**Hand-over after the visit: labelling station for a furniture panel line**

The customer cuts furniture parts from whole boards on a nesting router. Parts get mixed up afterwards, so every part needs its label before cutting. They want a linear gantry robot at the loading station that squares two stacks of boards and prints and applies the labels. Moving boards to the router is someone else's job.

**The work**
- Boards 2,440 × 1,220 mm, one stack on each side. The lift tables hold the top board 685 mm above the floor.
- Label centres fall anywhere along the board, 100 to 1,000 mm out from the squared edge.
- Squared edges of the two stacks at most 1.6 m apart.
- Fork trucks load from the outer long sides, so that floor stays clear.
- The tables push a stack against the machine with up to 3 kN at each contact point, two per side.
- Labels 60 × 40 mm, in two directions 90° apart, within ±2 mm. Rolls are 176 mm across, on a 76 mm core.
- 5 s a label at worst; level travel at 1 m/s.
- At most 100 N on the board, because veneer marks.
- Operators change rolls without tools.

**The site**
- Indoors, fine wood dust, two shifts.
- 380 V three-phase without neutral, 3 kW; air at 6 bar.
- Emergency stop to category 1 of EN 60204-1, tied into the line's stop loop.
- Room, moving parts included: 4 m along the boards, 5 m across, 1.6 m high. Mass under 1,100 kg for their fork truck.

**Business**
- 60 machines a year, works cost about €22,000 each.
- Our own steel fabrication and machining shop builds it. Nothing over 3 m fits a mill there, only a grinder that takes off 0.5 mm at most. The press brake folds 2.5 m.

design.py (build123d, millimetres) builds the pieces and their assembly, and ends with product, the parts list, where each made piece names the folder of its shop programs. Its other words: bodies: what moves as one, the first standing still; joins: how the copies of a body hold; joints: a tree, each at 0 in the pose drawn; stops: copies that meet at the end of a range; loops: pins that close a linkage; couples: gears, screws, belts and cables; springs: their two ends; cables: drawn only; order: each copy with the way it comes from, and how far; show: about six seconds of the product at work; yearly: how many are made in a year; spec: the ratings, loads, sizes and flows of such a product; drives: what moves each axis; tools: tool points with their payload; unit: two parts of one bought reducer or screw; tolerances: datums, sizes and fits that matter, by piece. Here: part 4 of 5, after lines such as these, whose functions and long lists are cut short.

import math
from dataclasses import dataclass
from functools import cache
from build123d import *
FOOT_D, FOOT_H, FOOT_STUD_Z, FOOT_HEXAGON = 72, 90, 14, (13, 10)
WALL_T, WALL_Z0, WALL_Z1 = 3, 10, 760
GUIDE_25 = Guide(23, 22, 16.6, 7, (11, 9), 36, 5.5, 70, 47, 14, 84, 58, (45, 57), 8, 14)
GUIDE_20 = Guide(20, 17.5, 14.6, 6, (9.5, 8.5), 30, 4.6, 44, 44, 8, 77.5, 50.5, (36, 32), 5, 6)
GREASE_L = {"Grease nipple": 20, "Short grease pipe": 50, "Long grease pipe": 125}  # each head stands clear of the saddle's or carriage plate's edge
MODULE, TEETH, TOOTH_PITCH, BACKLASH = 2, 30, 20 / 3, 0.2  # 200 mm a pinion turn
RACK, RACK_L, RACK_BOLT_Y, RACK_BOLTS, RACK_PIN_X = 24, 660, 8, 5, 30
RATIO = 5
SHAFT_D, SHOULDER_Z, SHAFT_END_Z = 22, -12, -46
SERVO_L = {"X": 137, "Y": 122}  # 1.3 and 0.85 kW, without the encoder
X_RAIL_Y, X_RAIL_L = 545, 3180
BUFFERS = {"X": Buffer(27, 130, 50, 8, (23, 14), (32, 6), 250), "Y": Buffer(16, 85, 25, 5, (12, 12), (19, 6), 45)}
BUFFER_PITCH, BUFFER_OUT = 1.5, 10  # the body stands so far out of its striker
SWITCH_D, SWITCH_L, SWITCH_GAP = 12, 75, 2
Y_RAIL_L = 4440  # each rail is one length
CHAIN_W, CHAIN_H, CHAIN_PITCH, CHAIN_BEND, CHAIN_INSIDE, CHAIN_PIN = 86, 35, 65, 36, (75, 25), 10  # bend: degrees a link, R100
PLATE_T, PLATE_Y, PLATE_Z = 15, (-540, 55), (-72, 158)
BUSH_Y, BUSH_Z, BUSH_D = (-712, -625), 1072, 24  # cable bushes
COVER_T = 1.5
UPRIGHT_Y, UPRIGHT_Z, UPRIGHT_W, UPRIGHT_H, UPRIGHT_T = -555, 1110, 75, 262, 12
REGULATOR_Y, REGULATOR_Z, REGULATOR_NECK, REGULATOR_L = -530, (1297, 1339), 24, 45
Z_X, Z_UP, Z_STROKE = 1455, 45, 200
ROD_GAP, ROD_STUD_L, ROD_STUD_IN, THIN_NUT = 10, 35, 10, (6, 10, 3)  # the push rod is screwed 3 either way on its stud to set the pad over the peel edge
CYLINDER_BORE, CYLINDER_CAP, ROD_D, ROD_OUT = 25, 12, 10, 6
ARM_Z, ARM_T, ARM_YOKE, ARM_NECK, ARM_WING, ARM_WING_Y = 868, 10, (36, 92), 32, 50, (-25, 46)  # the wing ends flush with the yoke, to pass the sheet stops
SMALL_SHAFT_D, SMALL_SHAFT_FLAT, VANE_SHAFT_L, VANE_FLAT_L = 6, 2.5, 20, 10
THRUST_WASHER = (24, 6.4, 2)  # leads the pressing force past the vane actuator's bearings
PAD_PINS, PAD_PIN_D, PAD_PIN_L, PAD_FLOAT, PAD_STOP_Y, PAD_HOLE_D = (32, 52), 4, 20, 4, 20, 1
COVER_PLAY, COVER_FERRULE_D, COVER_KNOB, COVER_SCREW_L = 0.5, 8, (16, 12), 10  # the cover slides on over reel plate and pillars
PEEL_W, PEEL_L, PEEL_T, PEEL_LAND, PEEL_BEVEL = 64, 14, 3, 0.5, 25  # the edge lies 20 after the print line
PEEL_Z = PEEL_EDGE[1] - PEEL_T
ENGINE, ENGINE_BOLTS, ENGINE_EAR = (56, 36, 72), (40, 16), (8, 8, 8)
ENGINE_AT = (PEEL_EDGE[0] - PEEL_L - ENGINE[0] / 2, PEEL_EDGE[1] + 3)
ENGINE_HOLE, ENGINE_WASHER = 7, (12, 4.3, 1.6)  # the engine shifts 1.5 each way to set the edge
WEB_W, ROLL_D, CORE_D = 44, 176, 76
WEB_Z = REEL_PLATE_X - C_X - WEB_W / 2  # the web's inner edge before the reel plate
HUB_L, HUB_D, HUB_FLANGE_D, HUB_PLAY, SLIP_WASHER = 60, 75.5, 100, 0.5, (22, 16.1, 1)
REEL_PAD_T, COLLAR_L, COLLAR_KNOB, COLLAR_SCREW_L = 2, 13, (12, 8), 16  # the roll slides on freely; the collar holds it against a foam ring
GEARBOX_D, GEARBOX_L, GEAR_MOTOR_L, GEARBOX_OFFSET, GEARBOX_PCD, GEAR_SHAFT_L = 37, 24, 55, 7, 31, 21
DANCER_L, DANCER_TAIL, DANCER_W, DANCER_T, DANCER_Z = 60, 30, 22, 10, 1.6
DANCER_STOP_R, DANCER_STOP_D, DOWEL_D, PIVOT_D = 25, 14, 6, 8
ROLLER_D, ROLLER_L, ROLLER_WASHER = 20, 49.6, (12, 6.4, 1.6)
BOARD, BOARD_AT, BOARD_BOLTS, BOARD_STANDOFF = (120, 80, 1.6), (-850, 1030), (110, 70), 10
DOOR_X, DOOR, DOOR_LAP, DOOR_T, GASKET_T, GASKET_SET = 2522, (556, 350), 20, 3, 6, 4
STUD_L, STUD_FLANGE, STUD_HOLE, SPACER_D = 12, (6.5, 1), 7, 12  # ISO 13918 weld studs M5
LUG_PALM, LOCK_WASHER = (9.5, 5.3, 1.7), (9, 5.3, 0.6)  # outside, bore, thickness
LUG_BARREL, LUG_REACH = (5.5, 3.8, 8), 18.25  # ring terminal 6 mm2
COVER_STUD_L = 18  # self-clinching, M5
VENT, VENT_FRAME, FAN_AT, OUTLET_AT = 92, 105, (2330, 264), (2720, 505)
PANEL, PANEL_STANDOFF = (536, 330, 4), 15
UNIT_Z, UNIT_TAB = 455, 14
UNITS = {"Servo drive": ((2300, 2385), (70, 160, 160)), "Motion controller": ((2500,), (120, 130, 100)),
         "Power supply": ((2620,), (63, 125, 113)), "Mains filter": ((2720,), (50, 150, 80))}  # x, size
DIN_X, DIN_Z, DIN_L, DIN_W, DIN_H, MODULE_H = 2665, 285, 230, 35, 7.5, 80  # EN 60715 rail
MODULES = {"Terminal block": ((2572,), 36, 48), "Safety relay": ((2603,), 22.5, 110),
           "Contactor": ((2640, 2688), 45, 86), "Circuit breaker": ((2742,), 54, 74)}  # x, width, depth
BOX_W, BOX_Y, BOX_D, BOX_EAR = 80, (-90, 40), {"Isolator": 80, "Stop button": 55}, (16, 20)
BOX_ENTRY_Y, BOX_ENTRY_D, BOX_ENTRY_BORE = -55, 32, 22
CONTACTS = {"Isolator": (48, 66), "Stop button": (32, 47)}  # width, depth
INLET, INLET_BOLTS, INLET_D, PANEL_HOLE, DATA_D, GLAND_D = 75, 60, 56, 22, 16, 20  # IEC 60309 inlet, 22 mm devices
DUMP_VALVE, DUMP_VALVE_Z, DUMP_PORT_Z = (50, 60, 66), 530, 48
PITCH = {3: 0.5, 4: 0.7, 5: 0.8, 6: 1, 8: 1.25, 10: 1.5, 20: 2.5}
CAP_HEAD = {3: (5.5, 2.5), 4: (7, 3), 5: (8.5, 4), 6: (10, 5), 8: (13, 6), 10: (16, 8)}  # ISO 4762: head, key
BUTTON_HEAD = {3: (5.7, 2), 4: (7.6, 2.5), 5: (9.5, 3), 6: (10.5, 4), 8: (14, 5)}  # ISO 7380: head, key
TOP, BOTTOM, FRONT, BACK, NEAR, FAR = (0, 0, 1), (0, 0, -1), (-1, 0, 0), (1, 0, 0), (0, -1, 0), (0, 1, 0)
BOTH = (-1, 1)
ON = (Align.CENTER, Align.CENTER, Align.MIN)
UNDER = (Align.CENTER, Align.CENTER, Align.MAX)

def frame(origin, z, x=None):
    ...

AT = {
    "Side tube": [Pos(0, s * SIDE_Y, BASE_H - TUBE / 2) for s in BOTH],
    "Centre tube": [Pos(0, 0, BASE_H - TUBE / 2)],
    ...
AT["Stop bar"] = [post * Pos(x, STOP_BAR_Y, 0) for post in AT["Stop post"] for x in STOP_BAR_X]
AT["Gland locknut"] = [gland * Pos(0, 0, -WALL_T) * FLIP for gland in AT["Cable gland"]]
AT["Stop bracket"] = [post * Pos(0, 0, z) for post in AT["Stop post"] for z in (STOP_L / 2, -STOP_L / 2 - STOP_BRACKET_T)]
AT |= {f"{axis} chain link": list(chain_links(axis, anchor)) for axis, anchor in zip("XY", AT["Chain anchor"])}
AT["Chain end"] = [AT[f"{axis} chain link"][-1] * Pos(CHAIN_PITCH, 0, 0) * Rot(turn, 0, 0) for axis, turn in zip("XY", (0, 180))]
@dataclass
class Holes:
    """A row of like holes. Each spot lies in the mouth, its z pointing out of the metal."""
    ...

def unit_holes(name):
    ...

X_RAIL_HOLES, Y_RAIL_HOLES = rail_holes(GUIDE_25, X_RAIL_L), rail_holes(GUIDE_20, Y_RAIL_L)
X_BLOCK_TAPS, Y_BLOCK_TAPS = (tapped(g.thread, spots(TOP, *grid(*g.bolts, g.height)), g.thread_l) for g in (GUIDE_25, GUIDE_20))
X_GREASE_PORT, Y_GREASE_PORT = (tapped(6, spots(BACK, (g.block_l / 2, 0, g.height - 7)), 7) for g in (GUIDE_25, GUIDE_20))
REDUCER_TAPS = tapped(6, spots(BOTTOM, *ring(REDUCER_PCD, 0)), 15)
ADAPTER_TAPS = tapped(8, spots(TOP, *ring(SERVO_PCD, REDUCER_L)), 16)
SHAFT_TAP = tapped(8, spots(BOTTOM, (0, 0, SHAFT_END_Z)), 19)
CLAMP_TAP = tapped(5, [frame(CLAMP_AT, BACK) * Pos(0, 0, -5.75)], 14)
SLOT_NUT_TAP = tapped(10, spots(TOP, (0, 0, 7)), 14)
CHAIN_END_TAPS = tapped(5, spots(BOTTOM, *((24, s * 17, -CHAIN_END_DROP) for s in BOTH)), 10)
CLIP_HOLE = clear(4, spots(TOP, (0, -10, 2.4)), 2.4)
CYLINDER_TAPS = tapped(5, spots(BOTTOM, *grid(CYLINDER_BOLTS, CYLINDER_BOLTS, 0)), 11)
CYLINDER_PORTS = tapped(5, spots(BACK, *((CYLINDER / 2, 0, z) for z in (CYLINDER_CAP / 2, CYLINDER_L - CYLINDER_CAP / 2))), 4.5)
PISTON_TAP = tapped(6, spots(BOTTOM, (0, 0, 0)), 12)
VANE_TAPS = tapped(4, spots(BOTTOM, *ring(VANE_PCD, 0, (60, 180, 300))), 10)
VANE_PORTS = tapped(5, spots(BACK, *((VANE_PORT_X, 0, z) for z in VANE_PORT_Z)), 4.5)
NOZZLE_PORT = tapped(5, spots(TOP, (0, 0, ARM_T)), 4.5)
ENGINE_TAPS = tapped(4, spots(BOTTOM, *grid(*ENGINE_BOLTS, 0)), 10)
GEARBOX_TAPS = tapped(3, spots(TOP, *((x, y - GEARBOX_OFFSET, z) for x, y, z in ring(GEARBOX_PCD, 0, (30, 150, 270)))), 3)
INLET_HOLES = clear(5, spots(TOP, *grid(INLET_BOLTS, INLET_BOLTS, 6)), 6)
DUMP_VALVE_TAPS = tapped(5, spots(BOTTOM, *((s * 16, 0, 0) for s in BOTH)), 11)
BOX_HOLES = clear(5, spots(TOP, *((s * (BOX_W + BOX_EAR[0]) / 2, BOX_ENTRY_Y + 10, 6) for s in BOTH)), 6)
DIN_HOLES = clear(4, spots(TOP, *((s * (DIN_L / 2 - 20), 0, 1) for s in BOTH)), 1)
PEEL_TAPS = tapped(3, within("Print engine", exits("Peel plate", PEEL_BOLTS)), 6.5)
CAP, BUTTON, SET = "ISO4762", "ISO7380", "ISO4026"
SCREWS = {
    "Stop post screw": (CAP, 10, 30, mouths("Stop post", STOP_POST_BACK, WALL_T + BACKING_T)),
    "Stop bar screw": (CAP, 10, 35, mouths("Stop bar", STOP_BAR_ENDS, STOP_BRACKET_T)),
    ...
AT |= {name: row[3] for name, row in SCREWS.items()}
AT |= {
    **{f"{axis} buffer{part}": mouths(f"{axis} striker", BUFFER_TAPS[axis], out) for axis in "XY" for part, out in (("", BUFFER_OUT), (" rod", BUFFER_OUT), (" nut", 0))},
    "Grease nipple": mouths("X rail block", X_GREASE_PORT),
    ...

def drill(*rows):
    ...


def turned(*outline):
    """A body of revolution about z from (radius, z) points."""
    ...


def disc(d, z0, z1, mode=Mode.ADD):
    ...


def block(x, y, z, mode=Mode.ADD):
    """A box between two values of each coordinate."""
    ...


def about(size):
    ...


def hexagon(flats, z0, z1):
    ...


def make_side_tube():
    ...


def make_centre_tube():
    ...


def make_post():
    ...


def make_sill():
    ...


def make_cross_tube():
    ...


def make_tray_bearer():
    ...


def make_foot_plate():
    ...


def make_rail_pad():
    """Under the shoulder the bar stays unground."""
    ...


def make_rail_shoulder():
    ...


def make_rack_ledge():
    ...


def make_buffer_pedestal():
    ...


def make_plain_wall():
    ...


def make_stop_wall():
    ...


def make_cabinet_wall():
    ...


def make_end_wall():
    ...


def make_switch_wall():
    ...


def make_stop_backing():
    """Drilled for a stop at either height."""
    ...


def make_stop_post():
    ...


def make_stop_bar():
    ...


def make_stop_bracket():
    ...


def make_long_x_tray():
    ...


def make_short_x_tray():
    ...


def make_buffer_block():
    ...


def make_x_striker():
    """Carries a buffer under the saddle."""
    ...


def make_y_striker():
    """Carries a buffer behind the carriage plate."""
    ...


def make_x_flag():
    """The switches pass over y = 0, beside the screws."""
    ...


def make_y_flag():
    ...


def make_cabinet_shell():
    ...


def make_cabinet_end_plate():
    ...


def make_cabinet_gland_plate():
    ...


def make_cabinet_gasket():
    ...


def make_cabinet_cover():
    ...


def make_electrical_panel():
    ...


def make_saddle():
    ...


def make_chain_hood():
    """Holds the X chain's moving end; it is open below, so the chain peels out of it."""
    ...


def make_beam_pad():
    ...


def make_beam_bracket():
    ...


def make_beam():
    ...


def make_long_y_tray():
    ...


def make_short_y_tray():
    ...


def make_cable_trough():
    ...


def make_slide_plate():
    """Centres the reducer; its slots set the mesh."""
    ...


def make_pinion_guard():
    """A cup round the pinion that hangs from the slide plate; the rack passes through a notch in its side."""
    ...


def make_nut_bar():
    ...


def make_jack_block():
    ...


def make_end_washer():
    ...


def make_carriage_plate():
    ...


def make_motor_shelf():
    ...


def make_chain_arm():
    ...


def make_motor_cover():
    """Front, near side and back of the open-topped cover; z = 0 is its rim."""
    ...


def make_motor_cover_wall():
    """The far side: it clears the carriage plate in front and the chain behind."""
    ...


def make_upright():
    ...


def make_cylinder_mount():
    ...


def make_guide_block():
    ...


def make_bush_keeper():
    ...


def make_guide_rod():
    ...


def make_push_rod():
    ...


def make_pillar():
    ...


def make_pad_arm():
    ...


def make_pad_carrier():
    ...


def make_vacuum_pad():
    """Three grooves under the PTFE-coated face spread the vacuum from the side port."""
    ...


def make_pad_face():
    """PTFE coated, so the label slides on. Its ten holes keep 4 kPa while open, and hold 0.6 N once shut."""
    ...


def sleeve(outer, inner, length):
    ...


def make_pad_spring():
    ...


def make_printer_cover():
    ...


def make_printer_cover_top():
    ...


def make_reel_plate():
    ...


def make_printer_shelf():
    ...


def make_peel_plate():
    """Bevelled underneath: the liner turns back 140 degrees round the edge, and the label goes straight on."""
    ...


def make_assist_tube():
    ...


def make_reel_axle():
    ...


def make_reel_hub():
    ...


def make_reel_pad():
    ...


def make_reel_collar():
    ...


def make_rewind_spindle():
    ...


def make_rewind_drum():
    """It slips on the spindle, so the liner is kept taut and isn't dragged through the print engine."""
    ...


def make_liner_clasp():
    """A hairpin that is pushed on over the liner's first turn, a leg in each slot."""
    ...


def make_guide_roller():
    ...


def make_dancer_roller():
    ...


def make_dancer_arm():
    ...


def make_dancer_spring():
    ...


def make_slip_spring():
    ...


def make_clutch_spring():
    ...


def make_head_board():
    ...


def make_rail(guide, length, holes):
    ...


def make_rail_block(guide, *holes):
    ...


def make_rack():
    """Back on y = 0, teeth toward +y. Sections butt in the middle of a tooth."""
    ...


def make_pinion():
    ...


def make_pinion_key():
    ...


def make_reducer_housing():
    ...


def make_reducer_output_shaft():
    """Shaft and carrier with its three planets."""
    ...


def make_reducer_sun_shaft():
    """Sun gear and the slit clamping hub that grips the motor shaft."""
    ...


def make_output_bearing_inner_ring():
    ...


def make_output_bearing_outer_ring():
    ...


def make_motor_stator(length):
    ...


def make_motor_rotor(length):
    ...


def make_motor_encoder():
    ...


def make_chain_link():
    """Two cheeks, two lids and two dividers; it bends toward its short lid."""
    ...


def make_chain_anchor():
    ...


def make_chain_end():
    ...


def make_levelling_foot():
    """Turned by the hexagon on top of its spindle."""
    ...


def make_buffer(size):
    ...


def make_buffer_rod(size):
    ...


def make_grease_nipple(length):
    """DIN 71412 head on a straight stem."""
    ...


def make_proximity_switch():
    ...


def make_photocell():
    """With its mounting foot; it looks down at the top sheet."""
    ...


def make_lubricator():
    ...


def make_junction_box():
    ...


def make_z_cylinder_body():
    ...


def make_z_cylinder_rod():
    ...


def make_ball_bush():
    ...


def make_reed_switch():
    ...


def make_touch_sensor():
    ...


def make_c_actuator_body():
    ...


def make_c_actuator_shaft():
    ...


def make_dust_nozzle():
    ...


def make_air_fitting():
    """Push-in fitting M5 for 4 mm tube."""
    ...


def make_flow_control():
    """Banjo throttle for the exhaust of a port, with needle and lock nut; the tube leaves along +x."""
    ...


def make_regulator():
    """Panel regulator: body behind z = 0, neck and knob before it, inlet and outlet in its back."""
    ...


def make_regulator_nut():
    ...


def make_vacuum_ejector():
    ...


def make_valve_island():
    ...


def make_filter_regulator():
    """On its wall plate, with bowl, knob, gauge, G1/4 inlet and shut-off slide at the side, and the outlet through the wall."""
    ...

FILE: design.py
def make_dump_valve():
    """Inlet below, outlet above, the coil at its side and the silencer in front."""
    width, height, depth = DUMP_VALVE
    with BuildPart() as valve:
        Box(*DUMP_VALVE, align=ON)
        block((width / 2, width / 2 + 35), about(22), (DUMP_PORT_Z - 15, DUMP_PORT_Z + 15))
        disc(18, depth, depth + 30)
        drill(DUMP_VALVE_TAPS, Holes([frame((0, s * height / 2, DUMP_PORT_Z), (0, s, 0)) for s in BOTH], 8.2, 14))
    return valve.part


# ---------------------------------------------------------------- bought: printer
def make_print_engine():
    """Hangs from its side at z = 0. The web runs straight through; the print line lies 6 inside the mouth, and two ears carry the peel plate."""
    length, height, width = ENGINE
    ledge = PEEL_Z - ENGINE_AT[1]
    with BuildPart() as engine:
        Box(*ENGINE, align=ON)
        chamfer(engine.edges().filter_by(Axis.Z).group_by(Axis.X)[0], 7)
        with Locations(*((-length / 2, ledge, WEB_Z + (WEB_W + s * (PEEL_W - ENGINE_EAR[2])) / 2) for s in BOTH)):
            Box(*ENGINE_EAR, align=(Align.MAX, Align.MAX, Align.CENTER))
        block(about(length), (ledge + PEEL_T, ledge + PEEL_T + 2), (WEB_Z - 1, WEB_Z + WEB_W + 1), Mode.SUBTRACT)  # between platen and print head
        with Locations((0, 8, 0)):
            disc(14, width, width + 6)  # head lift knob
        drill(ENGINE_TAPS, PEEL_TAPS)
    return engine.part


def make_label_roll():
    return sleeve(ROLL_D, CORE_D, WEB_W)


def make_rewind_motor():
    with BuildPart() as motor:
        with Locations((0, -GEARBOX_OFFSET, 0)):
            disc(GEARBOX_D, -GEARBOX_L, 0)
            disc(GEARBOX_D - 2.5, -GEAR_MOTOR_L, 0)
            with Locations(*((s * 11, 0, -GEAR_MOTOR_L) for s in BOTH)):
                Box(0.5, 3, 6, align=UNDER)  # terminals
        disc(12, 0, 6)
        disc(SMALL_SHAFT_D + 0.06, -6, 6, Mode.SUBTRACT)
        drill(GEARBOX_TAPS)
    return motor.part


def make_rewind_motor_shaft():
    with BuildPart() as shaft:
        disc(SMALL_SHAFT_D - 0.02, -5.9, GEAR_SHAFT_L)
        chamfer(shaft.edges().group_by(Axis.Z)[-1], 0.4)
        block(about(SMALL_SHAFT_D), (SMALL_SHAFT_FLAT, SMALL_SHAFT_D), (GEAR_SHAFT_L - 12, GEAR_SHAFT_L), Mode.SUBTRACT)
    return shaft.part


def make_cable_bush():
    """Four slit legs with a barb behind the plate."""
    r = BUSH_D / 2
    with BuildPart() as bush:
        add(turned((r - 1.5, -PLATE_T - 2), (r - 0.5, -PLATE_T - 2), (r + 0.5, -PLATE_T), (r, -PLATE_T), (r, 0), (r + 1.5, 0), (r + 1.5, 1.5), (r - 0.5, 1.5), (r - 1.5, 0.5)))
        with Locations((0, 0, -3)):
            with PolarLocations(r, 4, 45):
                Box(6, 2, PLATE_T, align=UNDER, mode=Mode.SUBTRACT)
    return bush.part


def make_cable_clip():
    """A closed loop for a 4 mm cable along x."""
    with BuildPart() as clip:
        block(about(10), (-15, 0), (0, CLIP_HOLE.depth))
        with Locations(frame((0, 0, 3.2), BACK)):
            disc(6.4, -5, 5)
            disc(4, -5, 5, Mode.SUBTRACT)
        drill(CLIP_HOLE)
    return clip.part


# ---------------------------------------------------------------- bought: switchgear
def make_panel_unit(name):
    """A vented case on a back plate with two tabs, its terminal strips in front."""
    width, height, depth = UNITS[name][1]
    with BuildPart() as unit:
        Box(width, height, depth - 8, align=ON)
        fillet(unit.edges().filter_by(Axis.Y).group_by(Axis.Z)[-1], 3)
        Box(width - 30, height + 2 * UNIT_TAB, 2, align=ON)
        with GridLocations(width / 2, 0, 2, 1):
            Box(12, height - 30, depth, align=ON)
        with Locations(*((0, s * height / 2, depth / 2) for s in BOTH)):
            with GridLocations(8, 0, width // 10, 1):
                Box(3, 2, depth / 2, mode=Mode.SUBTRACT)
        drill(unit_holes(name))
    return unit.part


def make_din_rail():
    with BuildPart() as rail:
        Box(DIN_L, 27, DIN_H, align=ON)
        block(about(DIN_L), about(DIN_W), (DIN_H - 1, DIN_H))
        block(about(DIN_L), about(25), (1, DIN_H), Mode.SUBTRACT)
        drill(DIN_HOLES)
    return rail.part


def make_rail_module(name):
    """A case whose foot hooks behind the flanges of the DIN rail."""
    _, width, depth = MODULES[name]
    with BuildPart() as module:
        block(about(width), about(MODULE_H), (4, depth - 14))
        block(about(width), about(MODULE_H - 35), (4, depth))
        block(about(width), about(DIN_W), (DIN_H - 1, DIN_H), Mode.SUBTRACT)
        block(about(width), about(DIN_W - 1.2), (0, DIN_H), Mode.SUBTRACT)
        with Locations((0, 0, depth - 14)):
            with GridLocations(width / 3, MODULE_H - 18, 3, 2):
                Cylinder(2.5, 4, mode=Mode.SUBTRACT)  # terminals
    return module.part


def make_mains_inlet():
    with BuildPart() as inlet:
        with BuildSketch():
            RectangleRounded(INLET, INLET, 7)
        extrude(amount=6)
        disc(INLET_D + 8, 0, 50)
        disc(INLET_D, -28, 0)
        disc(INLET_D, 12, 50, Mode.SUBTRACT)
        with PolarLocations(15, 5, 270):
            disc(5, 12, 44)  # three phases, neutral, earth
        drill(INLET_HOLES)
    return inlet.part


def make_switch_box(depth):
    """The enclosure that a switch is sold in, with two ears and a sealed cable entry in its back; its lid is drawn shut"""
    with BuildPart() as box:
        block(about(BOX_W), BOX_Y, (0, depth))
        fillet(box.edges().filter_by(Axis.Z), 6)
        with Locations((0, BOX_HOLES.spots[0].position.Y)):
            Box(BOX_W + 2 * BOX_EAR[0], BOX_EAR[1], BOX_HOLES.depth, align=ON)
        block(about(BOX_W - 2 * WALL_T), (BOX_Y[0] + WALL_T, BOX_Y[1] - WALL_T), (WALL_T, depth - WALL_T), Mode.SUBTRACT)
        disc(PANEL_HOLE + 0.3, depth - WALL_T, depth, Mode.SUBTRACT)
        with Locations((0, BOX_ENTRY_Y)):
            disc(BOX_ENTRY_D, -12, 0)
            disc(BOX_ENTRY_BORE, -12, WALL_T, Mode.SUBTRACT)
        drill(BOX_HOLES)
    return box.part


def make_isolator_plate():
    with BuildPart() as plate:
        with BuildSketch():
            RectangleRounded(64, 64, 5)
        extrude(amount=8)
        disc(PANEL_HOLE, -13, 0)
        disc(10.1, -6, 8, Mode.SUBTRACT)
    return plate.part


def make_isolator_knob():
    with BuildPart() as knob:
        disc(10, -6, 9)
        disc(46, 8.2, 16)
        with BuildSketch(Plane.XY.offset(16)):
            SlotOverall(44, 12, rotation=90)
        extrude(amount=16)
    return knob.part


def make_stop_button_collar():
    with BuildPart() as collar:
        disc(29.5, 0, 11)
        disc(PANEL_HOLE, -13, 0)
        disc(18.2, 0, 11, Mode.SUBTRACT)
    return collar.part


def make_stop_button_head():
    with BuildPart() as head:
        disc(40, 20, 39)
        fillet(head.edges().group_by(Axis.Z)[-1], 9)
        disc(18, 5, 20)
    return head.part


def make_contacts(width, depth):
    """The contact block of a 22 mm device, with the ring that screws on its neck."""
    with BuildPart() as contacts:
        disc(29, -14, -WALL_T)
        block(about(width), about(width), (-depth, -14))
        fillet(contacts.edges().filter_by(Axis.Z).group_by(Axis.Z)[0], 3)
        disc(PANEL_HOLE, -14, 0, Mode.SUBTRACT)
    return contacts.part


def make_vent(depth):
    """A louvred frame with an open sleeve behind it; two barbs hold it in the cover's cut-out."""
    side = VENT - 0.4
    with BuildPart() as vent:
        with BuildSketch():
            RectangleRounded(VENT_FRAME, VENT_FRAME, 4)
        extrude(amount=6)
        with BuildSketch():
            RectangleRounded(side, side, 2)
        extrude(amount=-depth)
        with BuildSketch(Plane.XZ):
            with Locations((0, -DOOR_T)):
                Trapezoid(VENT + 1.2, 3, 75, rotation=180, align=(Align.CENTER, Align.MIN))
        extrude(amount=10, both=True)
        block(about(side - 3), about(side - 3), (-depth, 3), Mode.SUBTRACT)
        with GridLocations(0, 10, 1, 8):
            Box(side - 8, 5, 6, align=ON, mode=Mode.SUBTRACT)
    return vent.part


def make_filter_fan():
    with BuildPart() as fan:
        add(make_vent(50))
        disc(34, -50, -25)  # motor
        with Locations((0, 0, -50)):
            Box(VENT - 2, 5, 3, align=ON)
            Box(5, VENT - 2, 3, align=ON)
        with Locations((0, 0, -35)):
            with PolarLocations(26, 7):
                Box(26, 20, 1.2, rotation=(40, 0, 0))
    return fan.part


def make_panel_socket():
    with BuildPart() as socket:
        add(hexagon(19, 0, 4))
        disc(DATA_D, -12, 0)
        disc(15, 0, 14)
        disc(12, 5, 14, Mode.SUBTRACT)
    return socket.part


def make_cable_gland():
    with BuildPart() as gland:
        disc(24, 0, 27)
        fillet(gland.edges().group_by(Axis.Z)[-1], 5)
        add(hexagon(25, 1, 6.5))
        add(hexagon(25, 8, 17))
        disc(GLAND_D, -9, 0)
        disc(11, -9, 27, Mode.SUBTRACT)
    return gland.part


def make_earth_lug():
    """A copper tube pressed flat at one end; the wire leaves along +x."""
    (width, hole, palm), (tube, bore, barrel) = LUG_PALM, LUG_BARREL
    with BuildPart() as lug:
        disc(width, 0, palm)
        block((0, width / 2), about(width), (0, palm))
        disc(hole, 0, palm, Mode.SUBTRACT)
        with BuildSketch(Plane.YZ.offset(width / 2)):
            RectangleRounded(width, palm, 0.2 * palm, align=(Align.CENTER, Align.MIN))
        with BuildSketch(Plane.YZ.offset(LUG_REACH - barrel)):
            RectangleRounded(tube, tube, tube / 2 - 0.02, align=(Align.CENTER, Align.MIN))
        loft()
        with Locations(frame((LUG_REACH, 0, tube / 2), FRONT)):
            disc(tube, 0, barrel)
            disc(bore, 0, barrel, Mode.SUBTRACT)
    return lug.part


# ---------------------------------------------------------------- bought: fasteners
@cache
def make_screw(standard, m, length):
    with BuildPart() as screw:
        disc(m, -length, 0)
        chamfer(screw.edges().group_by(Axis.Z)[0], min(0.12 * m, 0.6))
        if standard == CAP:
            (head, key), top = CAP_HEAD[m], m
            disc(head, 0, top)
            chamfer(screw.edges().group_by(Axis.Z)[-1], 0.1 * m)
        elif standard == BUTTON:
            (head, key), top = BUTTON_HEAD[m], 0.55 * m
            with BuildSketch(Plane.XZ):
                with BuildLine():
                    Polyline((0.4 * m, top), (0, top), (0, 0), (head / 2, 0), (head / 2, 0.08 * m))
                    RadiusArc((head / 2, 0.08 * m), (0.4 * m, top), -0.6 * head)
                make_face()
            revolve(axis=Axis.Z)
        else:
            key, top = m / 2, 0
        add(hexagon(key, top - 0.65 * key, top), mode=Mode.SUBTRACT)
    return screw.part


def make_shoulder_screw(d, length, m, thread_l):
    """ISO 7379: the shoulder stands on z = 0."""
    head, key = CAP_HEAD[d]
    with BuildPart() as screw:
        disc(m, -thread_l, 0)
        disc(d - 0.03, 0, length)
        disc(head, length, length + 0.7 * d)
        add(hexagon(d / 2, length + 0.3 * d, length + 0.7 * d), mode=Mode.SUBTRACT)
    return screw.part


def make_thumb_screw(m, length, knob):
    with BuildPart() as screw:
        disc(m, -length, 0)
        chamfer(screw.edges().group_by(Axis.Z)[0], 0.5)
        disc(knob[0], 0, knob[1])
        with PolarLocations(knob[0] / 2, 12):
            Cylinder(0.6, knob[1], align=ON, mode=Mode.SUBTRACT)
    return screw.part


def make_printer_cover_screw():
    """Its ferrule is clinched into the cover, and a spring draws the loosened screw back; drawn as one"""
    with BuildPart() as screw:
        add(make_thumb_screw(5, COVER_SCREW_L, COVER_KNOB))
        disc(COVER_FERRULE_D - 0.1, -COVER_T, 0)
    return screw.part


def make_nut(m, flats, height):
    with BuildPart() as nut:
        add(turned((m / 2, 0), (flats / 2, 0), (0.58 * flats, 0.06 * flats), (0.58 * flats, height - 0.06 * flats), (flats / 2, height), (m / 2, height)))
        add(hexagon(flats, 0, height), mode=Mode.INTERSECT)
    return nut.part


def make_flange_nut():
    """DIN 6923 M5; the teeth under its flange lock it."""
    with BuildPart() as nut:
        add(make_nut(5, 8, 5))
        add(sleeve(11.8, 5, 1))
    return nut.part


def make_weld_stud():
    with BuildPart() as stud:
        disc(STUD_FLANGE[0], 0, STUD_FLANGE[1])
        disc(5, 0, STUD_L)
        chamfer(stud.edges().group_by(Axis.Z)[-1], 0.5)
    return stud.part


def make_cover_stud():
    with BuildPart() as stud:
        disc(5, 0, COVER_STUD_L)
        chamfer(stud.edges().group_by(Axis.Z)[-1], 0.6)
    return stud.part


def make_slot_nut():
    """DIN 508 for a 12 mm slot; its shoulders bear on z = 0."""
    with BuildPart() as nut:
        Box(18, 18, 7, align=UNDER)
        Box(11.6, 18, 7, align=ON)
        drill(SLOT_NUT_TAP)
    return nut.part


def make_dowel(length):
    with BuildPart() as pin:
        disc(DOWEL_D, 0, length)
        chamfer(pin.edges(), 0.6)
    return pin.part


def make_standoff(m, flats, length, stud):
    with BuildPart() as standoff:
        add(hexagon(flats, 0, length), rotation=(0, 0, 30))
        disc(m - 1.3 * PITCH[m], -stud, 0)
        disc(m, -stud, -1.5 * PITCH[m])
        chamfer(standoff.edges().group_by(Axis.Z)[0], 0.6 * PITCH[m])
        disc(m, length - 2 * m, length, Mode.SUBTRACT)
    return standoff.part


def placed(name, piece):
    return [place * piece for place in AT[name]]


def screws(name):
    return placed(name, make_screw(*SCREWS[name][:3]))


if __name__ == "__main__":
    assembly = Compound(children=[
        *placed("Side tube", make_side_tube()),  # Side tube
        *placed("Centre tube", make_centre_tube()),  # Centre tube
        *placed("Post", make_post()),  # Post
        *placed("Sill", make_sill()),  # Sill
        *placed("Cross tube", make_cross_tube()),  # Cross tube
        *placed("Tray bearer", make_tray_bearer()),  # Tray bearer
        *placed("Foot plate", make_foot_plate()),  # Foot plate
        *placed("Levelling foot", make_levelling_foot()),  # Levelling foot
        *placed("Foot nut", make_nut(20, 30, 10)),  # Foot nut
        *placed("Rail pad", make_rail_pad()),  # Rail pad
        *placed("Rail shoulder", make_rail_shoulder()),  # Rail shoulder
        *placed("Rack ledge", make_rack_ledge()),  # Rack ledge
        *placed("Buffer pedestal", make_buffer_pedestal()),  # Buffer pedestal
        *placed("Stop wall", make_stop_wall()),  # Stop wall
        *placed("Plain wall", make_plain_wall()),  # Plain wall
        *placed("Cabinet wall", make_cabinet_wall()),  # Cabinet wall
        *placed("End wall", make_end_wall()),  # End wall
        *placed("Switch wall", make_switch_wall()),  # Switch wall
        *placed("Stop backing", make_stop_backing()),  # Stop backing
        *placed("Stop post", make_stop_post()),  # Stop post
        *placed("Long X tray", make_long_x_tray()),  # Long X tray
        *placed("Short X tray", make_short_x_tray()),  # Short X tray
        *placed("X rail", make_rail(GUIDE_25, X_RAIL_L, X_RAIL_HOLES)),  # X rail
        *placed("X rail block", make_rail_block(GUIDE_25, X_BLOCK_TAPS, X_GREASE_PORT)),  # X rail block
        *placed("Rack", make_rack()),  # Rack
        *placed("Buffer block", make_buffer_block()),  # Buffer block
        *placed("X flag", make_x_flag()),  # X flag
        *placed("Y flag", make_y_flag()),  # Y flag
        *placed("Chain anchor", make_chain_anchor()),  # Chain anchor
        *placed("Cabinet shell", make_cabinet_shell()),  # Cabinet shell
        *placed("Cabinet gland plate", make_cabinet_gland_plate()),  # Cabinet gland plate
        *placed("Cabinet end plate", make_cabinet_end_plate()),  # Cabinet end plate
        *placed("Cabinet gasket", make_cabinet_gasket()),  # Cabinet gasket
        *placed("Cabinet cover", make_cabinet_cover()),  # Cabinet cover
        *placed("Filter fan", make_filter_fan()),  # Filter fan
        *placed("Outlet filter", make_vent(12)),  # Outlet filter
        *placed("Earth stud", make_weld_stud()),  # Earth stud
        *placed("Electrical panel", make_electrical_panel()),  # Electrical panel
        *placed("Servo drive", make_panel_unit("Servo drive")),  # Servo drive
        *placed("Motion controller", make_panel_unit("Motion controller")),  # Motion controller
        *placed("Power supply", make_panel_unit("Power supply")),  # Power supply
        *placed("Mains filter", make_panel_unit("Mains filter")),  # Mains filter
        *placed("DIN rail", make_din_rail()),  # DIN rail
        *placed("Terminal block", make_rail_module("Terminal block")),  # Terminal block
        *placed("Safety relay", make_rail_module("Safety relay")),  # Safety relay
        *placed("Contactor", make_rail_module("Contactor")),  # Contactor
        *placed("Circuit breaker", make_rail_module("Circuit breaker")),  # Circuit breaker
        *placed("Mains inlet", make_mains_inlet()),  # Mains inlet
        *placed("Isolator box", make_switch_box(BOX_D["Isolator"])),  # Isolator box
        *placed("Stop button box", make_switch_box(BOX_D["Stop button"])),  # Stop button box
        *placed("Isolator plate", make_isolator_plate()),  # Isolator plate
        *placed("Isolator knob", make_isolator_knob()),  # Isolator knob
        *placed("Isolator contacts", make_contacts(*CONTACTS["Isolator"])),  # Isolator contacts
        *placed("Stop button collar", make_stop_button_collar()),  # Stop button collar
        *placed("Stop button head", make_stop_button_head()),  # Stop button head
        *placed("Stop button contacts", make_contacts(*CONTACTS["Stop button"])),  # Stop button contacts
        *placed("Data socket", make_panel_socket()),  # Data socket
        *placed("Stop loop socket", make_panel_socket()),  # Stop loop socket
        *placed("Socket nut", make_nut(DATA_D, 19, 2.5)),  # Socket nut
        *placed("Filter regulator", make_filter_regulator()),  # Filter regulator
        *placed("Dump valve", make_dump_valve()),  # Dump valve
        *placed("Cable gland", make_cable_gland()),  # Cable gland
        *placed("Gland locknut", make_nut(GLAND_D, 26, 6)),  # Gland locknut
        *placed("Saddle", make_saddle()),  # Saddle
        *placed("X striker", make_x_striker()),  # X striker
        *placed("Proximity switch", make_proximity_switch()),  # Proximity switch
        *placed("Chain hood", make_chain_hood()),  # Chain hood
        *placed("Lubricator", make_lubricator()),  # Lubricator
        *placed("Junction box", make_junction_box()),  # Junction box
        *placed("Beam pad", make_beam_pad()),  # Beam pad
        *placed("Beam bracket", make_beam_bracket()),  # Beam bracket
        *placed("Beam", make_beam()),  # Beam
        *placed("Y rail", make_rail(GUIDE_20, Y_RAIL_L, Y_RAIL_HOLES)),  # Y rail
        *placed("Y rail block", make_rail_block(GUIDE_20, Y_BLOCK_TAPS, Y_GREASE_PORT)),  # Y rail block
        *placed("Long Y tray", make_long_y_tray()),  # Long Y tray
        *placed("Short Y tray", make_short_y_tray()),  # Short Y tray
        *placed("Cable trough", make_cable_trough()),  # Cable trough
        *placed("Cable clip", make_cable_clip()),  # Cable clip
        *placed("Photocell", make_photocell()),  # Photocell
        *placed("Slide plate", make_slide_plate()),  # Slide plate
        *placed("Reducer housing", make_reducer_housing()),  # Reducer housing
        *placed("Reducer sun shaft", make_reducer_sun_shaft()),  # Reducer sun shaft
        *placed("Pinion guard", make_pinion_guard()),  # Pinion guard
        *placed("Jack block", make_jack_block()),  # Jack block
        *placed("Nut bar", make_nut_bar()),  # Nut bar
        *placed("Reducer output shaft", make_reducer_output_shaft()),  # Reducer output shaft
        *placed("Output bearing inner ring", make_output_bearing_inner_ring()),  # Output bearing inner ring
        *placed("Output bearing outer ring", make_output_bearing_outer_ring()),  # Output bearing outer ring
        *placed("Pinion key", make_pinion_key()),  # Pinion key
        *placed("Pinion", make_pinion()),  # Pinion
        *placed("End washer", make_end_washer()),  # End washer
        *placed("X motor stator", make_motor_stator(SERVO_L["X"])),  # X motor stator
        *placed("X motor rotor", make_motor_rotor(SERVO_L["X"])),  # X motor rotor
        *placed("Y motor stator", make_motor_stator(SERVO_L["Y"])),  # Y motor stator
        *placed("Y motor rotor", make_motor_rotor(SERVO_L["Y"])),  # Y motor rotor
        *placed("X motor encoder", make_motor_encoder()),  # X motor encoder
        *placed("Y motor encoder", make_motor_encoder()),  # Y motor encoder
        *placed("Carriage plate", make_carriage_plate()),  # Carriage plate
        *placed("Y striker", make_y_striker()),  # Y striker
        *placed("Cable bush", make_cable_bush()),  # Cable bush
        *placed("Motor shelf", make_motor_shelf()),  # Motor shelf
        *placed("Chain arm", make_chain_arm()),  # Chain arm
        *placed("Motor cover", make_motor_cover()),  # Motor cover
        *placed("Motor cover wall", make_motor_cover_wall()),  # Motor cover wall
        *placed("Upright", make_upright()),  # Upright
        *placed("Regulator", make_regulator()),  # Regulator
        *placed("Regulator nut", make_regulator_nut()),  # Regulator nut
        *placed("Vacuum ejector", make_vacuum_ejector()),  # Vacuum ejector
        *placed("Valve island", make_valve_island()),  # Valve island
        *placed("Cylinder mount", make_cylinder_mount()),  # Cylinder mount
        *placed("Z cylinder body", make_z_cylinder_body()),  # Z cylinder body
        *placed("Z cylinder rod", make_z_cylinder_rod()),  # Z cylinder rod
        *placed("Reed switch", make_reed_switch()),  # Reed switch
        *placed("Guide block", make_guide_block()),  # Guide block
        *placed("Ball bush", make_ball_bush()),  # Ball bush
        *placed("Bush keeper", make_bush_keeper()),  # Bush keeper
        *placed("Guide rod", make_guide_rod()),  # Guide rod
        *placed("Push rod", make_push_rod()),  # Push rod
        *placed("Push rod nut", make_nut(*THIN_NUT)),  # Push rod nut
        *placed("Pad arm", make_pad_arm()),  # Pad arm
        *placed("C actuator body", make_c_actuator_body()),  # C actuator body
        *placed("C actuator shaft", make_c_actuator_shaft()),  # C actuator shaft
        *placed("Dust nozzle", make_dust_nozzle()),  # Dust nozzle
        *placed("Pad carrier", make_pad_carrier()),  # Pad carrier
        *placed("Touch sensor", make_touch_sensor()),  # Touch sensor
        *placed("Thrust washer", sleeve(*THRUST_WASHER)),  # Thrust washer
        *placed("Vacuum pad", make_vacuum_pad()),  # Vacuum pad
        *placed("Pad face", make_pad_face()),  # Pad face
        *placed("Printer cover", make_printer_cover()),  # Printer cover
        *placed("Printer cover top", make_printer_cover_top()),  # Printer cover top
        *placed("Printer cover screw", make_printer_cover_screw()),  # Printer cover screw
        *placed("Reel plate", make_reel_plate()),  # Reel plate
        *placed("Printer shelf", make_printer_shelf()),  # Printer shelf
        *placed("Pillar", make_pillar()),  # Pillar
        *placed("Print engine", make_print_engine()),  # Print engine
        *placed("Peel plate", make_peel_plate()),  # Peel plate
        *placed("Engine washer", sleeve(*ENGINE_WASHER)),  # Engine washer
        *placed("Assist tube", make_assist_tube()),  # Assist tube
        *placed("Assist throttle", make_flow_control()),  # Assist throttle
        *placed("Reel axle", make_reel_axle()),  # Reel axle
        *placed("Reel hub", make_reel_hub()),  # Reel hub
        *placed("Slip washer", sleeve(*SLIP_WASHER)),  # Slip washer
        *placed("Slip spring", make_slip_spring()),  # Slip spring
        *placed("Label roll", make_label_roll()),  # Label roll
        *placed("Reel pad", make_reel_pad()),  # Reel pad
        *placed("Reel collar", make_reel_collar()),  # Reel collar
        *placed("Collar screw", make_thumb_screw(4, COLLAR_SCREW_L, COLLAR_KNOB)),  # Collar screw
        *placed("Rewind motor", make_rewind_motor()),  # Rewind motor
        *placed("Rewind motor shaft", make_rewind_motor_shaft()),  # Rewind motor shaft
        *placed("Rewind spindle", make_rewind_spindle()),  # Rewind spindle
        *placed("Rewind drum", make_rewind_drum()),  # Rewind drum
        *placed("Clutch spring", make_clutch_spring()),  # Clutch spring
        *placed("Liner clasp", make_liner_clasp()),  # Liner clasp
        *placed("Guide roller", make_guide_roller()),  # Guide roller
        *placed("Guide roller pin", make_shoulder_screw(PIVOT_D, 60, 6, 11)),  # Guide roller pin
        *placed("Dancer pivot", make_shoulder_screw(PIVOT_D, 12, 6, 11)),  # Dancer pivot
        *placed("Dancer washer", sleeve(16, 8.4, DANCER_Z)),  # Dancer washer
        *placed("Dancer arm", make_dancer_arm()),  # Dancer arm
        *placed("Roller washer", sleeve(*ROLLER_WASHER)),  # Roller washer
        *placed("Roller pin", make_shoulder_screw(PIVOT_D, 50, 6, 11)),  # Roller pin
        *placed("Dancer roller", make_dancer_roller()),  # Dancer roller
        *placed("Dancer stop pin", sleeve(DOWEL_D, 3.6, 20)),  # Dancer stop pin
        *placed("Dancer spring", make_dancer_spring()),  # Dancer spring
        *placed("Spring post nut", make_nut(4, 7, 3.2)),  # Spring post nut
        *placed("Head board", make_head_board()),  # Head board
        *placed("Stop bar", make_stop_bar()),  # Stop bar
        *placed("Stop bracket", make_stop_bracket()),  # Stop bracket
        *placed("X chain link", make_chain_link()),  # X chain link
        *placed("Y chain link", make_chain_link()),  # Y chain link
        *placed("Chain end", make_chain_end()),  # Chain end
        *placed("X buffer", make_buffer(BUFFERS["X"])),  # X buffer
        *placed("X buffer rod", make_buffer_rod(BUFFERS["X"])),  # X buffer rod
        *placed("X buffer nut", make_nut(BUFFERS["X"].thread, *BUFFERS["X"].nut)),  # X buffer nut
        *placed("Y buffer", make_buffer(BUFFERS["Y"])),  # Y buffer
        *placed("Y buffer rod", make_buffer_rod(BUFFERS["Y"])),  # Y buffer rod
        *placed("Y buffer nut", make_nut(BUFFERS["Y"].thread, *BUFFERS["Y"].nut)),  # Y buffer nut
        *placed("Grease nipple", make_grease_nipple(GREASE_L["Grease nipple"])),  # Grease nipple
        *placed("Short grease pipe", make_grease_nipple(GREASE_L["Short grease pipe"])),  # Short grease pipe
        *placed("Long grease pipe", make_grease_nipple(GREASE_L["Long grease pipe"])),  # Long grease pipe
        *placed("Rack dowel", make_dowel(32)),  # Rack dowel
        *placed("Dowel", make_dowel(20)),  # Dowel
        *placed("Slot nut", make_slot_nut()),  # Slot nut
        *placed("Switch nut", make_nut(SWITCH_D, 18, 6)),  # Switch nut
        *placed("Panel standoff", make_standoff(6, 10, PANEL_STANDOFF, 10)),  # Panel standoff
        *placed("Standoff nut", make_nut(6, 10, 5.2)),  # Standoff nut
        *placed("Board standoff", make_standoff(3, 5.5, BOARD_STANDOFF, 6)),  # Board standoff
        *placed("Earth lug", make_earth_lug()),  # Earth lug
        *placed("Earth lock washer", sleeve(*LOCK_WASHER)),  # Earth lock washer
        *placed("Earth nut", make_nut(5, 8, 4.7)),  # Earth nut
        *placed("Cover stud", make_cover_stud()),  # Cover stud
        *placed("Cover spacer", sleeve(SPACER_D, 5.3, GASKET_SET)),  # Cover spacer
        *placed("Cover nut", make_flange_nut()),  # Cover nut
        *placed("Anchor stud", make_weld_stud()),  # Anchor stud
        *placed("Anchor nut", make_flange_nut()),  # Anchor nut
        *placed("Wall nut", make_flange_nut()),  # Wall nut
        *placed("Flow control", make_flow_control()),  # Flow control
        *placed("Air fitting", make_air_fitting()),  # Air fitting
        *placed("Pad pin", make_shoulder_screw(PAD_PIN_D, PAD_PIN_L, 3, 7)),  # Pad pin
        *placed("Pad spring", make_pad_spring()),  # Pad spring
        *screws("Stop post screw"),  # Stop post screw
        *screws("Stop bar screw"),  # Stop bar screw
        *screws("X tray screw"),  # X tray screw
        *screws("X rail screw"),  # X rail screw
        *screws("Y rail screw"),  # Y rail screw
        *screws("Rack screw"),  # Rack screw
        *screws("Buffer block screw"),  # Buffer block screw
        *screws("X flag screw"),  # X flag screw
        *screws("Y flag screw"),  # Y flag screw
        *screws("Chain end screw"),  # Chain end screw
        *screws("Panel screw"),  # Panel screw
        *screws("Switchgear screw"),  # Switchgear screw
        *screws("Inlet screw"),  # Inlet screw
        *screws("Air unit screw"),  # Air unit screw
        *screws("Saddle screw"),  # Saddle screw
        *screws("X striker screw"),  # X striker screw
        *screws("Hood screw"),  # Hood screw
        *screws("Lubricator screw"),  # Lubricator screw
        *screws("Junction box screw"),  # Junction box screw
        *screws("Beam bolt"),  # Beam bolt
        *screws("Bracket bolt"),  # Bracket bolt
        *screws("Y tray screw"),  # Y tray screw
        *screws("Trough screw"),  # Trough screw
        *screws("Clip screw"),  # Clip screw
        *screws("Photocell bolt"),  # Photocell bolt
        *screws("Slide plate screw"),  # Slide plate screw
        *screws("Nut bar screw"),  # Nut bar screw
        *screws("Jack block screw"),  # Jack block screw
        *screws("Jack screw"),  # Jack screw
        *screws("Reducer screw"),  # Reducer screw
        *screws("Guard screw"),  # Guard screw
        *screws("Motor screw"),  # Motor screw
        *screws("Hub clamp screw"),  # Hub clamp screw
        *screws("End screw"),  # End screw
        *screws("Carriage screw"),  # Carriage screw
        *screws("Shelf screw"),  # Shelf screw
        *screws("Y striker screw"),  # Y striker screw
        *screws("Chain arm screw"),  # Chain arm screw
        *screws("Motor cover screw"),  # Motor cover screw
        *screws("Upright screw"),  # Upright screw
        *screws("Mount screw"),  # Mount screw
        *screws("Cylinder screw"),  # Cylinder screw
        *screws("Ejector screw"),  # Ejector screw
        *screws("Island screw"),  # Island screw
        *screws("Guide block screw"),  # Guide block screw
        *screws("Keeper screw"),  # Keeper screw
        *screws("Rod screw"),  # Rod screw
        *screws("Push rod stud"),  # Push rod stud
        *screws("Actuator screw"),  # Actuator screw
        *screws("Pad stop screw"),  # Pad stop screw
        *screws("Carrier set screw"),  # Carrier set screw
        *screws("Spindle set screw"),  # Spindle set screw
        *screws("Printer shelf screw"),  # Printer shelf screw
        *screws("Pillar back screw"),  # Pillar back screw
        *screws("Pillar front screw"),  # Pillar front screw
        *screws("Engine screw"),  # Engine screw
        *screws("Peel plate screw"),  # Peel plate screw
        *screws("Axle screw"),  # Axle screw
        *screws("Rewind motor screw"),  # Rewind motor screw
        *screws("Dancer spring screw"),  # Dancer spring screw
        *screws("Spring anchor screw"),  # Spring anchor screw
        *screws("Board screw"),  # Board screw

        *screws("Dump valve screw"),  # Dump valve screw
        *screws("Switch box screw"),  # Switch box screw
        *screws("Touch sensor screw"),  # Touch sensor screw
        *screws("Assist set screw"),  # Assist set screw
        *screws("Assist plug"),  # Assist plug
    ])


# ---------------------------------------------------------------- parts list
STEEL, SHEET, GALVANISED, ALUMINIUM = "mild steel S235", "steel DC01", "galvanised steel DX51D", "aluminium 6061-T6"
GREY, LIGHT, BLACK, ZINC, BLACKENED, ANODISED = "#cdd3d4 paint", "#dae0e2 paint", "#1d2223 paint", "zinc steel", "blackened steel", "aluminium"
FRAME = ["Side tube", "Centre tube", "Post", "Sill", "Cross tube", "Tray bearer", "Foot plate", "Rail pad", "Rail shoulder", "Rack ledge", "Buffer pedestal",
         "Stop backing", "Stop wall", "Plain wall", "Cabinet wall", "End wall", "Switch wall", "Cabinet shell", "Cabinet gland plate", "Cabinet end plate"]
MADE = [
    (STEEL, GREY, [*FRAME, "Stop post", "Stop bracket", "Chain arm"]),
    (STEEL, LIGHT, ["Saddle", "Beam pad", "Beam bracket"]),
    (STEEL, ZINC, ["X striker", "Y striker", "X flag", "Y flag", "Nut bar", "Jack block", "End washer", "Reel axle", "Rewind spindle", "Electrical panel"]),
    (STEEL, BLACKENED, ["Buffer block"]),
    (SHEET, GREY, ["Cabinet cover", "Motor cover", "Motor cover wall", "Chain hood"]),
    (SHEET, LIGHT, ["Long X tray", "Short X tray", "Long Y tray", "Short Y tray", "Cable trough"]),
    (SHEET, BLACK, ["Printer cover", "Printer cover top"]),
    (GALVANISED, ZINC, ["Printer shelf"]),
    ("aluminium 6063-T6", "#c8cbca paint", ["Beam"]),
    (ALUMINIUM, ANODISED, ["Slide plate", "Carriage plate", "Motor shelf", "Upright", "Cylinder mount", "Guide block", "Pad arm", "Pad carrier",
                           "Vacuum pad", "Reel plate", "Pillar", "Dancer arm", "Reel collar"]),
    ("aluminium 5052-H32", "light grey plastic", ["Pad face"]),
    (ALUMINIUM, "#8b999b paint", ["Stop bar"]),
    ("hardened shaft steel", "steel", ["Guide rod"]),
    ("stainless steel 304", "stainless steel", ["Push rod", "Bush keeper", "Peel plate", "Assist tube"]),
    ("acetal (POM)", "black plastic", ["Reel hub", "Rewind drum", "Dancer roller", "Guide roller"]),
    ("PETG", "black plastic", ["Pinion guard"]),
    ("spring steel", "steel", ["Pad spring", "Dancer spring", "Slip spring", "Clutch spring", "Liner clasp"]),
    ("foam", "light grey plastic", ["Cabinet gasket", "Reel pad"]),
    ("FR4", "green plastic", ["Head board"]),
]


def taps(*rows):
    return [{"male": False, "d": row.d, "pitch": row.pitch, "from": list(spot.position), "to": list((spot * Pos(0, 0, -row.depth)).position)}
            for row in rows if row.pitch for spot in row.spots]


def thread(d, pitch, z0, z1, male=True):
    return [{"male": male, "d": d, "pitch": pitch, "from": [0, 0, z0], "to": [0, 0, z1]}]


def unit(bought, material, finish, grams, threads=()):
    return {"bought": bought, "material": material, "finish": finish, "grams": grams, "threads": list(threads)}


X_GUIDE = f"profile rail and carriage 25, flanged, {X_RAIL_L} long, 26.5 kN"
Y_GUIDE = f"profile rail and carriage 20, standard, {Y_RAIL_L} long, 17.8 kN"
REDUCER = f"planetary reducer {RATIO}:1, frame 90, 130 N m, output on two 30205 tapered roller bearings"
SERVOS = {"X": ("AC servo motor 1.3 kW 380 V, 8.3 N m, 1500 rpm", 5200, 1700), "Y": ("AC servo motor 0.85 kW 380 V, 5.4 N m, 1500 rpm", 4000, 1300)}
AIR_CYLINDER = f"compact air cylinder {CYLINDER_BORE} x {Z_STROKE}, end cushions, inside thread M6"
VANE = "pneumatic rotary vane actuator size 20, 90 degrees, 0.85 N m at 6 bar"
DAMPERS = {axis: f"hydraulic shock absorber M{size.thread} x {BUFFER_PITCH}, stroke {size.stroke}, {size.joules} J, spring return" for axis, size in BUFFERS.items()}
GEAR_MOTOR = "DC gear motor 37 mm, 24 V 6 W, 100 rpm, 0.35 N m, suppressed"
ISOLATOR, STOP_BUTTON = "enclosed rotary mains isolator switch, lockable, 3 pole, 400 V 25 A", "enclosed emergency stop switch, latching mushroom head, two NC contacts"
NYLON, CASE, DARK, PALE = "PA6-GF30", "PC-ABS V0", "black plastic", "light grey plastic"
LOCK = "nylon locking patch"  # DIN 267-28, on every screw: the machine reverses all day
BOUGHT = {
    "Levelling foot": unit("levelling foot M20 x 76, hexagon on top, base 72 with a bonded non-slip sole, 20 kN", STEEL, ZINC, 560, thread(20, 2.5, FOOT_STUD_Z, FOOT_H)),
    "X rail": unit(X_GUIDE, "bearing steel 100Cr6", "steel", round(3.21 * X_RAIL_L)),
    "X rail block": unit(X_GUIDE, "bearing steel 100Cr6", "steel", 590, taps(X_BLOCK_TAPS, X_GREASE_PORT)),
    "Y rail": unit(Y_GUIDE, "bearing steel 100Cr6", "steel", round(2.21 * Y_RAIL_L)),
    "Y rail block": unit(Y_GUIDE, "bearing steel 100Cr6", "steel", 300, taps(Y_BLOCK_TAPS, Y_GREASE_PORT)),
    "Rack": unit(f"helical rack module {MODULE}, {RACK} x {RACK} x {RACK_L}, hardened and ground", "steel C45", BLACKENED, 2700),
    "Pinion": unit(f"helical pinion module {MODULE}, {TEETH} teeth, bore {SHAFT_D}, hardened and ground", "case-hardening steel 16MnCr5", BLACKENED, 690),
    "Pinion key": unit("parallel key DIN6885 A 6 x 6 x 25, steel C45", "steel C45", "steel", 7),
    "Reducer housing": unit(REDUCER, "alloy steel 42CrMo4", "steel", 3000, taps(REDUCER_TAPS, ADAPTER_TAPS)),
    "Reducer output shaft": unit(REDUCER, "alloy steel 42CrMo4", "steel", 790, taps(SHAFT_TAP)),
    "Reducer sun shaft": unit(REDUCER, "alloy steel 42CrMo4", "steel", 440, taps(CLAMP_TAP)),
    "Output bearing inner ring": unit(REDUCER, "bearing steel 100Cr6", "steel", 45),
    "Output bearing outer ring": unit(REDUCER, "bearing steel 100Cr6", "steel", 85),
    **{f"{axis} motor stator": unit(name, ALUMINIUM, "grey paint", grams) for axis, (name, grams, _) in SERVOS.items()},
    **{f"{axis} motor rotor": unit(name, "steel C45", "steel", grams) for axis, (name, _, grams) in SERVOS.items()},
    **{f"{axis} motor encoder": unit(name, ALUMINIUM, "grey paint", 200) for axis, (name, _, _) in SERVOS.items()},  # 17 bit, absolute
    **{f"{axis} chain link": unit(f"drag chain link 25 x 75, pitch {CHAIN_PITCH}, R100, closed", NYLON, DARK, 92) for axis in "XY"},
    "Chain anchor": unit("drag chain end bracket 25 x 75 with pins and strain relief", NYLON, DARK, 75),
    "Chain end": unit("drag chain end bracket 25 x 75 with eyes and brass inserts", NYLON, DARK, 45, taps(CHAIN_END_TAPS)),
    **{f"{axis} buffer": unit(DAMPERS[axis], "steel C45", BLACKENED, grams, thread(BUFFERS[axis].thread, BUFFER_PITCH, 0, -BUFFERS[axis].length)) for axis, grams in (("X", 400), ("Y", 90))},
    **{f"{axis} buffer rod": unit(DAMPERS[axis], "steel C45", "chrome", grams) for axis, grams in (("X", 65), ("Y", 15))},
    **{f"{axis} buffer nut": unit(f"thin lock nut M{BUFFERS[axis].thread}x{BUFFER_PITCH}, hexagon {BUFFERS[axis].nut[0]}", STEEL, ZINC, grams,
                                  thread(BUFFERS[axis].thread, BUFFER_PITCH, 0, BUFFERS[axis].nut[1], male=False)) for axis, grams in (("X", 15), ("Y", 5))},
    **{name: unit(f"grease nipple DIN71412 M6, extended, {length} long", STEEL, ZINC, length // 4, thread(6, 1, 0, -5)) for name, length in GREASE_L.items()},
    "Proximity switch": unit("inductive proximity sensor M12, PNP, 24 V, 4 mm", "brass C360", "steel", 35, thread(SWITCH_D, 1, 0, SWITCH_L - 6)),
    "Photocell": unit("photoelectric sensor, diffuse, PNP, 24 V, with foot", CASE, PALE, 60),
    "Lubricator": unit("automatic oil lubricator 1 l, 24 V 10 W, two outlets", "PC", PALE, 1300),
    "Junction box": unit("sensor junction box, 7 x M12, 24 V 4 A", "PBT-GF30", PALE, 220),
    "Slot nut": unit("T-slot nut DIN508 M10 x 12", "steel C45", BLACKENED, 21, taps(SLOT_NUT_TAP)),
    "Z cylinder body": unit(AIR_CYLINDER, "aluminium 6063-T6", ANODISED, 640, taps(CYLINDER_TAPS, CYLINDER_PORTS)),
    "Z cylinder rod": unit(AIR_CYLINDER, "stainless steel 304", "chrome", 175, taps(PISTON_TAP)),
    "Reed switch": unit("cylinder position sensor, reed, 24 V, clip for a 5 mm groove", "PA6", PALE, 2),
    "Touch sensor": unit("flat inductive proximity sensor, all metals, PNP, 24 V, 3 mm", "PBT-GF30", DARK, 3),
    "Ball bush": unit("linear ball bush 16 x 28 x 70, long, 1230 N", "bearing steel 100Cr6", "steel", 145),
    "C actuator body": unit(VANE, ALUMINIUM, ANODISED, 110, taps(VANE_TAPS, VANE_PORTS)),
    "C actuator shaft": unit(VANE, "stainless steel 420", "steel", 18),
    "Dust nozzle": unit("air jet nozzle, M10 x 1 bulkhead, M5 port", ALUMINIUM, ANODISED, 14, thread(10, 1, 0, ARM_T) + taps(NOZZLE_PORT)),
    "Air fitting": unit("push-in pneumatic fitting M5, 4 mm tube, straight, 10 bar", "brass C360", "steel", 8, thread(5, 0.8, 0, -4)),
    "Flow control": unit("one-way flow control valve M5, elbow, 4 mm tube, meter-out, 10 bar", "brass C360", "steel", 7, thread(5, 0.8, 0, -4)),
    "Assist throttle": unit("one-way flow control valve M5, elbow, 4 mm tube, meter-in, 10 bar", "brass C360", "steel", 7, thread(5, 0.8, 0, -4)),
    "Regulator": unit("miniature air pressure regulator with back-flow, 4 mm ports, 0.5 to 7 bar", "PBT-GF30", DARK, 70, thread(REGULATOR_NECK, 1.5, 0, UPRIGHT_T + 6)),
    "Regulator nut": unit("panel ring nut M24 x 1.5", "acetal (POM)", DARK, 2, thread(REGULATOR_NECK, 1.5, 0, 5, male=False)),
    "Vacuum ejector": unit("vacuum ejector, nozzle 1.0, with vacuum sensor 24 V", "PBT-GF30", DARK, 65),
    "Valve island": unit("solenoid valve island, two 5/2 and two 3/2, one pilot check, silencers, 24 V 4 W, 4 mm ports", ALUMINIUM, ANODISED, 520),
    "Filter regulator": unit("air filter regulator G1/4 with gauge and lockable shut-off, 10 bar", ALUMINIUM, ANODISED, 520),
    "Dump valve": unit("solenoid soft-start and exhaust valve 3/2, normally closed, with pressure sensor, 24 V 2 W, 8 mm ports, 10 bar", ALUMINIUM, ANODISED, 420, taps(DUMP_VALVE_TAPS)),
    "Cable bush": unit("snap-in cable bush 24 x 15", "PA6", DARK, 2),
    "Cable clip": unit("nylon cable clip for 4 mm, one M4 hole", "PA6", PALE, 0.5),
    "Print engine": unit("direct thermal print mechanism 2 inch, 203 dpi, with gap sensor, back-feed and driver, 24 V 50 W", ALUMINIUM, ANODISED, 350, taps(ENGINE_TAPS, PEEL_TAPS)),
    "Label roll": unit("roll of labels 60 x 40, core 76", "card", "white paint", 850),
    "Rewind motor": unit(GEAR_MOTOR, STEEL, ZINC, 158, taps(GEARBOX_TAPS)),
    "Rewind motor shaft": unit(GEAR_MOTOR, "steel C45", "steel", 7),
    "Servo drive": unit("servo amplifier module 1.5 kW, 380 V three-phase, 5.4 A, 14 A peak, with STO, braking resistor and dynamic braking", CASE, "dark grey plastic", 1700),
    "Motion controller": unit("motion controller module, 24 V 12 W, 16 inputs, 16 outputs, EtherCAT, Ethernet", CASE, "dark grey plastic", 650),
    "Power supply": unit("enclosed power supply, three-phase 380 V to 24 V 10 A, 240 W", ALUMINIUM, ANODISED, 1000),
    "Mains filter": unit("three-phase EMC filter module 440 V 16 A", ALUMINIUM, ANODISED, 900),
    "DIN rail": unit("top-hat rail EN 60715 35 x 7.5 x 230", GALVANISED, ZINC, 85),
    "Terminal block": unit("rail terminal block set, 6 ways, 24 A: earth, 0 V and four with a fuse", "PA6 V0", "grey plastic", 70),
    "Safety relay": unit("safety relay, two channels, two instant and two delayed contacts 6 A, 24 V 4 W", CASE, "yellow plastic", 190),
    "Contactor": unit("contactor 3 pole 400 V 18 A, coil 24 V 5 W", CASE, PALE, 350),
    "Circuit breaker": unit("circuit breaker C16, 3 pole, 400 V", CASE, PALE, 340),
    "Mains inlet": unit("mains inlet plug IEC 60309, 5 pin, 400 V 16 A", "PA6 V0", "red plastic", 170),
    "Isolator box": unit(ISOLATOR, CASE, PALE, 190),
    "Stop button box": unit(STOP_BUTTON, CASE, PALE, 150),
    "Isolator plate": unit(ISOLATOR, CASE, "yellow plastic", 35, thread(PANEL_HOLE, 1.5, 0, -13)),
    "Isolator knob": unit(ISOLATOR, CASE, "red plastic", 20),
    "Isolator contacts": unit(ISOLATOR, CASE, DARK, 130, thread(PANEL_HOLE, 1.5, -WALL_T, -14, male=False)),
    "Stop button collar": unit(STOP_BUTTON, CASE, "yellow plastic", 12, thread(PANEL_HOLE, 1.5, 0, -13)),
    "Stop button head": unit(STOP_BUTTON, CASE, "red plastic", 18),
    "Stop button contacts": unit(STOP_BUTTON, CASE, DARK, 35, thread(PANEL_HOLE, 1.5, -WALL_T, -14, male=False)),
    "Data socket": unit("Ethernet panel socket M12, D-coded, M16 x 1", "brass C360", "steel", 25, thread(DATA_D, 1, 0, -12)),
    "Stop loop socket": unit("panel socket M12, 8 pins, A-coded, M16 x 1", "brass C360", "steel", 25, thread(DATA_D, 1, 0, -12)),
    "Socket nut": unit("thin panel nut M16x1, hexagon 19, 2.5 thick, brass", "brass C360", "steel", 2, thread(DATA_D, 1, 0, 2.5, male=False)),
    "Filter fan": unit("filter fan 105 x 105, snap-in, 24 V 3 W, 20 m3/h, IP54", CASE, PALE, 220),
    "Outlet filter": unit("outlet filter 105 x 105, snap-in, IP54", CASE, PALE, 70),
    "Cable gland": unit("cable gland M20 x 1.5, cable 6 to 12 mm, nylon, IP68", "PA6", PALE, 12, thread(GLAND_D, 1.5, 0, -9)),
    "Gland locknut": unit("gland locknut M20 x 1.5", "PA6", PALE, 2, thread(GLAND_D, 1.5, 0, 6, male=False)),
    "Earth lug": unit("bare ring terminal 6 mm2, M5", "copper", "steel", 2.2),
    "Earth lock washer": unit("serrated lock washer M5, 5.3 x 9", "spring steel", ZINC, 0.2),
    **dict.fromkeys(("Earth stud", "Anchor stud"),
                    unit("weld stud M5 x 12, ISO 13918 PT, steel 4.8, copper plated", STEEL, "steel", 1.6, thread(5, 0.8, 2, STUD_L))),
    **dict.fromkeys(("Cover nut", "Anchor nut", "Wall nut"), unit("serrated flange nut DIN6923 M5", STEEL, ZINC, 1.8, thread(5, 0.8, 0, 5, male=False))),
    "Cover spacer": unit("spacer sleeve 12 x 5.3 x 4, steel", STEEL, ZINC, 2.9),  # the cover tightens on these, with its gasket squeezed by a third
    "Slip washer": unit("shim ring 16 x 22 x 1, steel, DIN 988", STEEL, "steel", 1.4),
    "Engine washer": unit("thick washer M4, 4.3 x 12 x 1.6, DIN 7349", STEEL, ZINC, 1.2),
    "Thrust washer": unit("ptfe washer M6, 6.4 x 24 x 2", "PTFE", "white plastic", 1.8),
    "Dancer stop pin": unit("spring pin 6 x 20, ISO 8752", "spring steel", BLACKENED, 2.8),
    **{name: {"bought": bought} for name, bought in {
        "Foot nut": "ISO4035 M20", "Standoff nut": "ISO4032 M6", "Earth nut": "ISO4032 M5", "Cover stud": f"STUD M5x{COVER_STUD_L}", "Switch nut": "ISO4035 M12x1",
        "Rack dowel": "ISO2338 6x32", "Dowel": "ISO2338 6x20", "Dancer washer": "NYLON M8", "Roller washer": "ISO7089 M6",
        "Push rod nut": "ISO4035 M6", "Spring post nut": "ISO4032 M4"}.items()},
    "Dancer pivot": unit(f"shoulder screw 8 x 12, M6, 12.9, {LOCK}", "alloy steel 42CrMo4", "steel", 12, thread(6, 1, 0, -11)),
    "Roller pin": unit(f"shoulder screw 8 x 50, M6, 12.9, {LOCK}", "alloy steel 42CrMo4", "steel", 27, thread(6, 1, 0, -11)),
    "Guide roller pin": unit(f"shoulder screw 8 x 60, M6, 12.9, {LOCK}", "alloy steel 42CrMo4", "steel", 31, thread(6, 1, 0, -11)),
    "Collar screw": unit(f"knurled thumb screw M4 x {COLLAR_SCREW_L}", STEEL, ZINC, 8, thread(4, 0.7, 0, -COLLAR_SCREW_L)),
    "Printer cover screw": unit("captive knurled thumb screw M5, spring-loaded, self-clinching", STEEL, BLACK, 16, thread(5, 0.8, -COVER_T, -COVER_SCREW_L)),
    "Pad pin": unit(f"shoulder screw 4 x 20, M3, 12.9, {LOCK}", "alloy steel 42CrMo4", "steel", 3, thread(3, 0.5, 0, -7)),
    "Panel standoff": unit("male-female hexagon standoff M6 x 15 + 10, 10 across flats, brass", "brass C360", "brass", 11,
                           thread(6, 1, -1.5, -10) + thread(6, 1, PANEL_STANDOFF, 3, male=False)),
    "Board standoff": unit("male-female hexagon standoff M3 x 10 + 6, 5.5 across flats, brass", "brass C360", "brass", 2,
                           thread(3, 0.5, -0.75, -6) + thread(3, 0.5, BOARD_STANDOFF, 4, male=False)),
    **{name: {"bought": f"{standard} M{m}x{length} {LOCK}", "finish": BLACKENED if name in ("Stop bar screw", "Rack screw") else ZINC}
       for name, (standard, m, length, _) in SCREWS.items()},
}
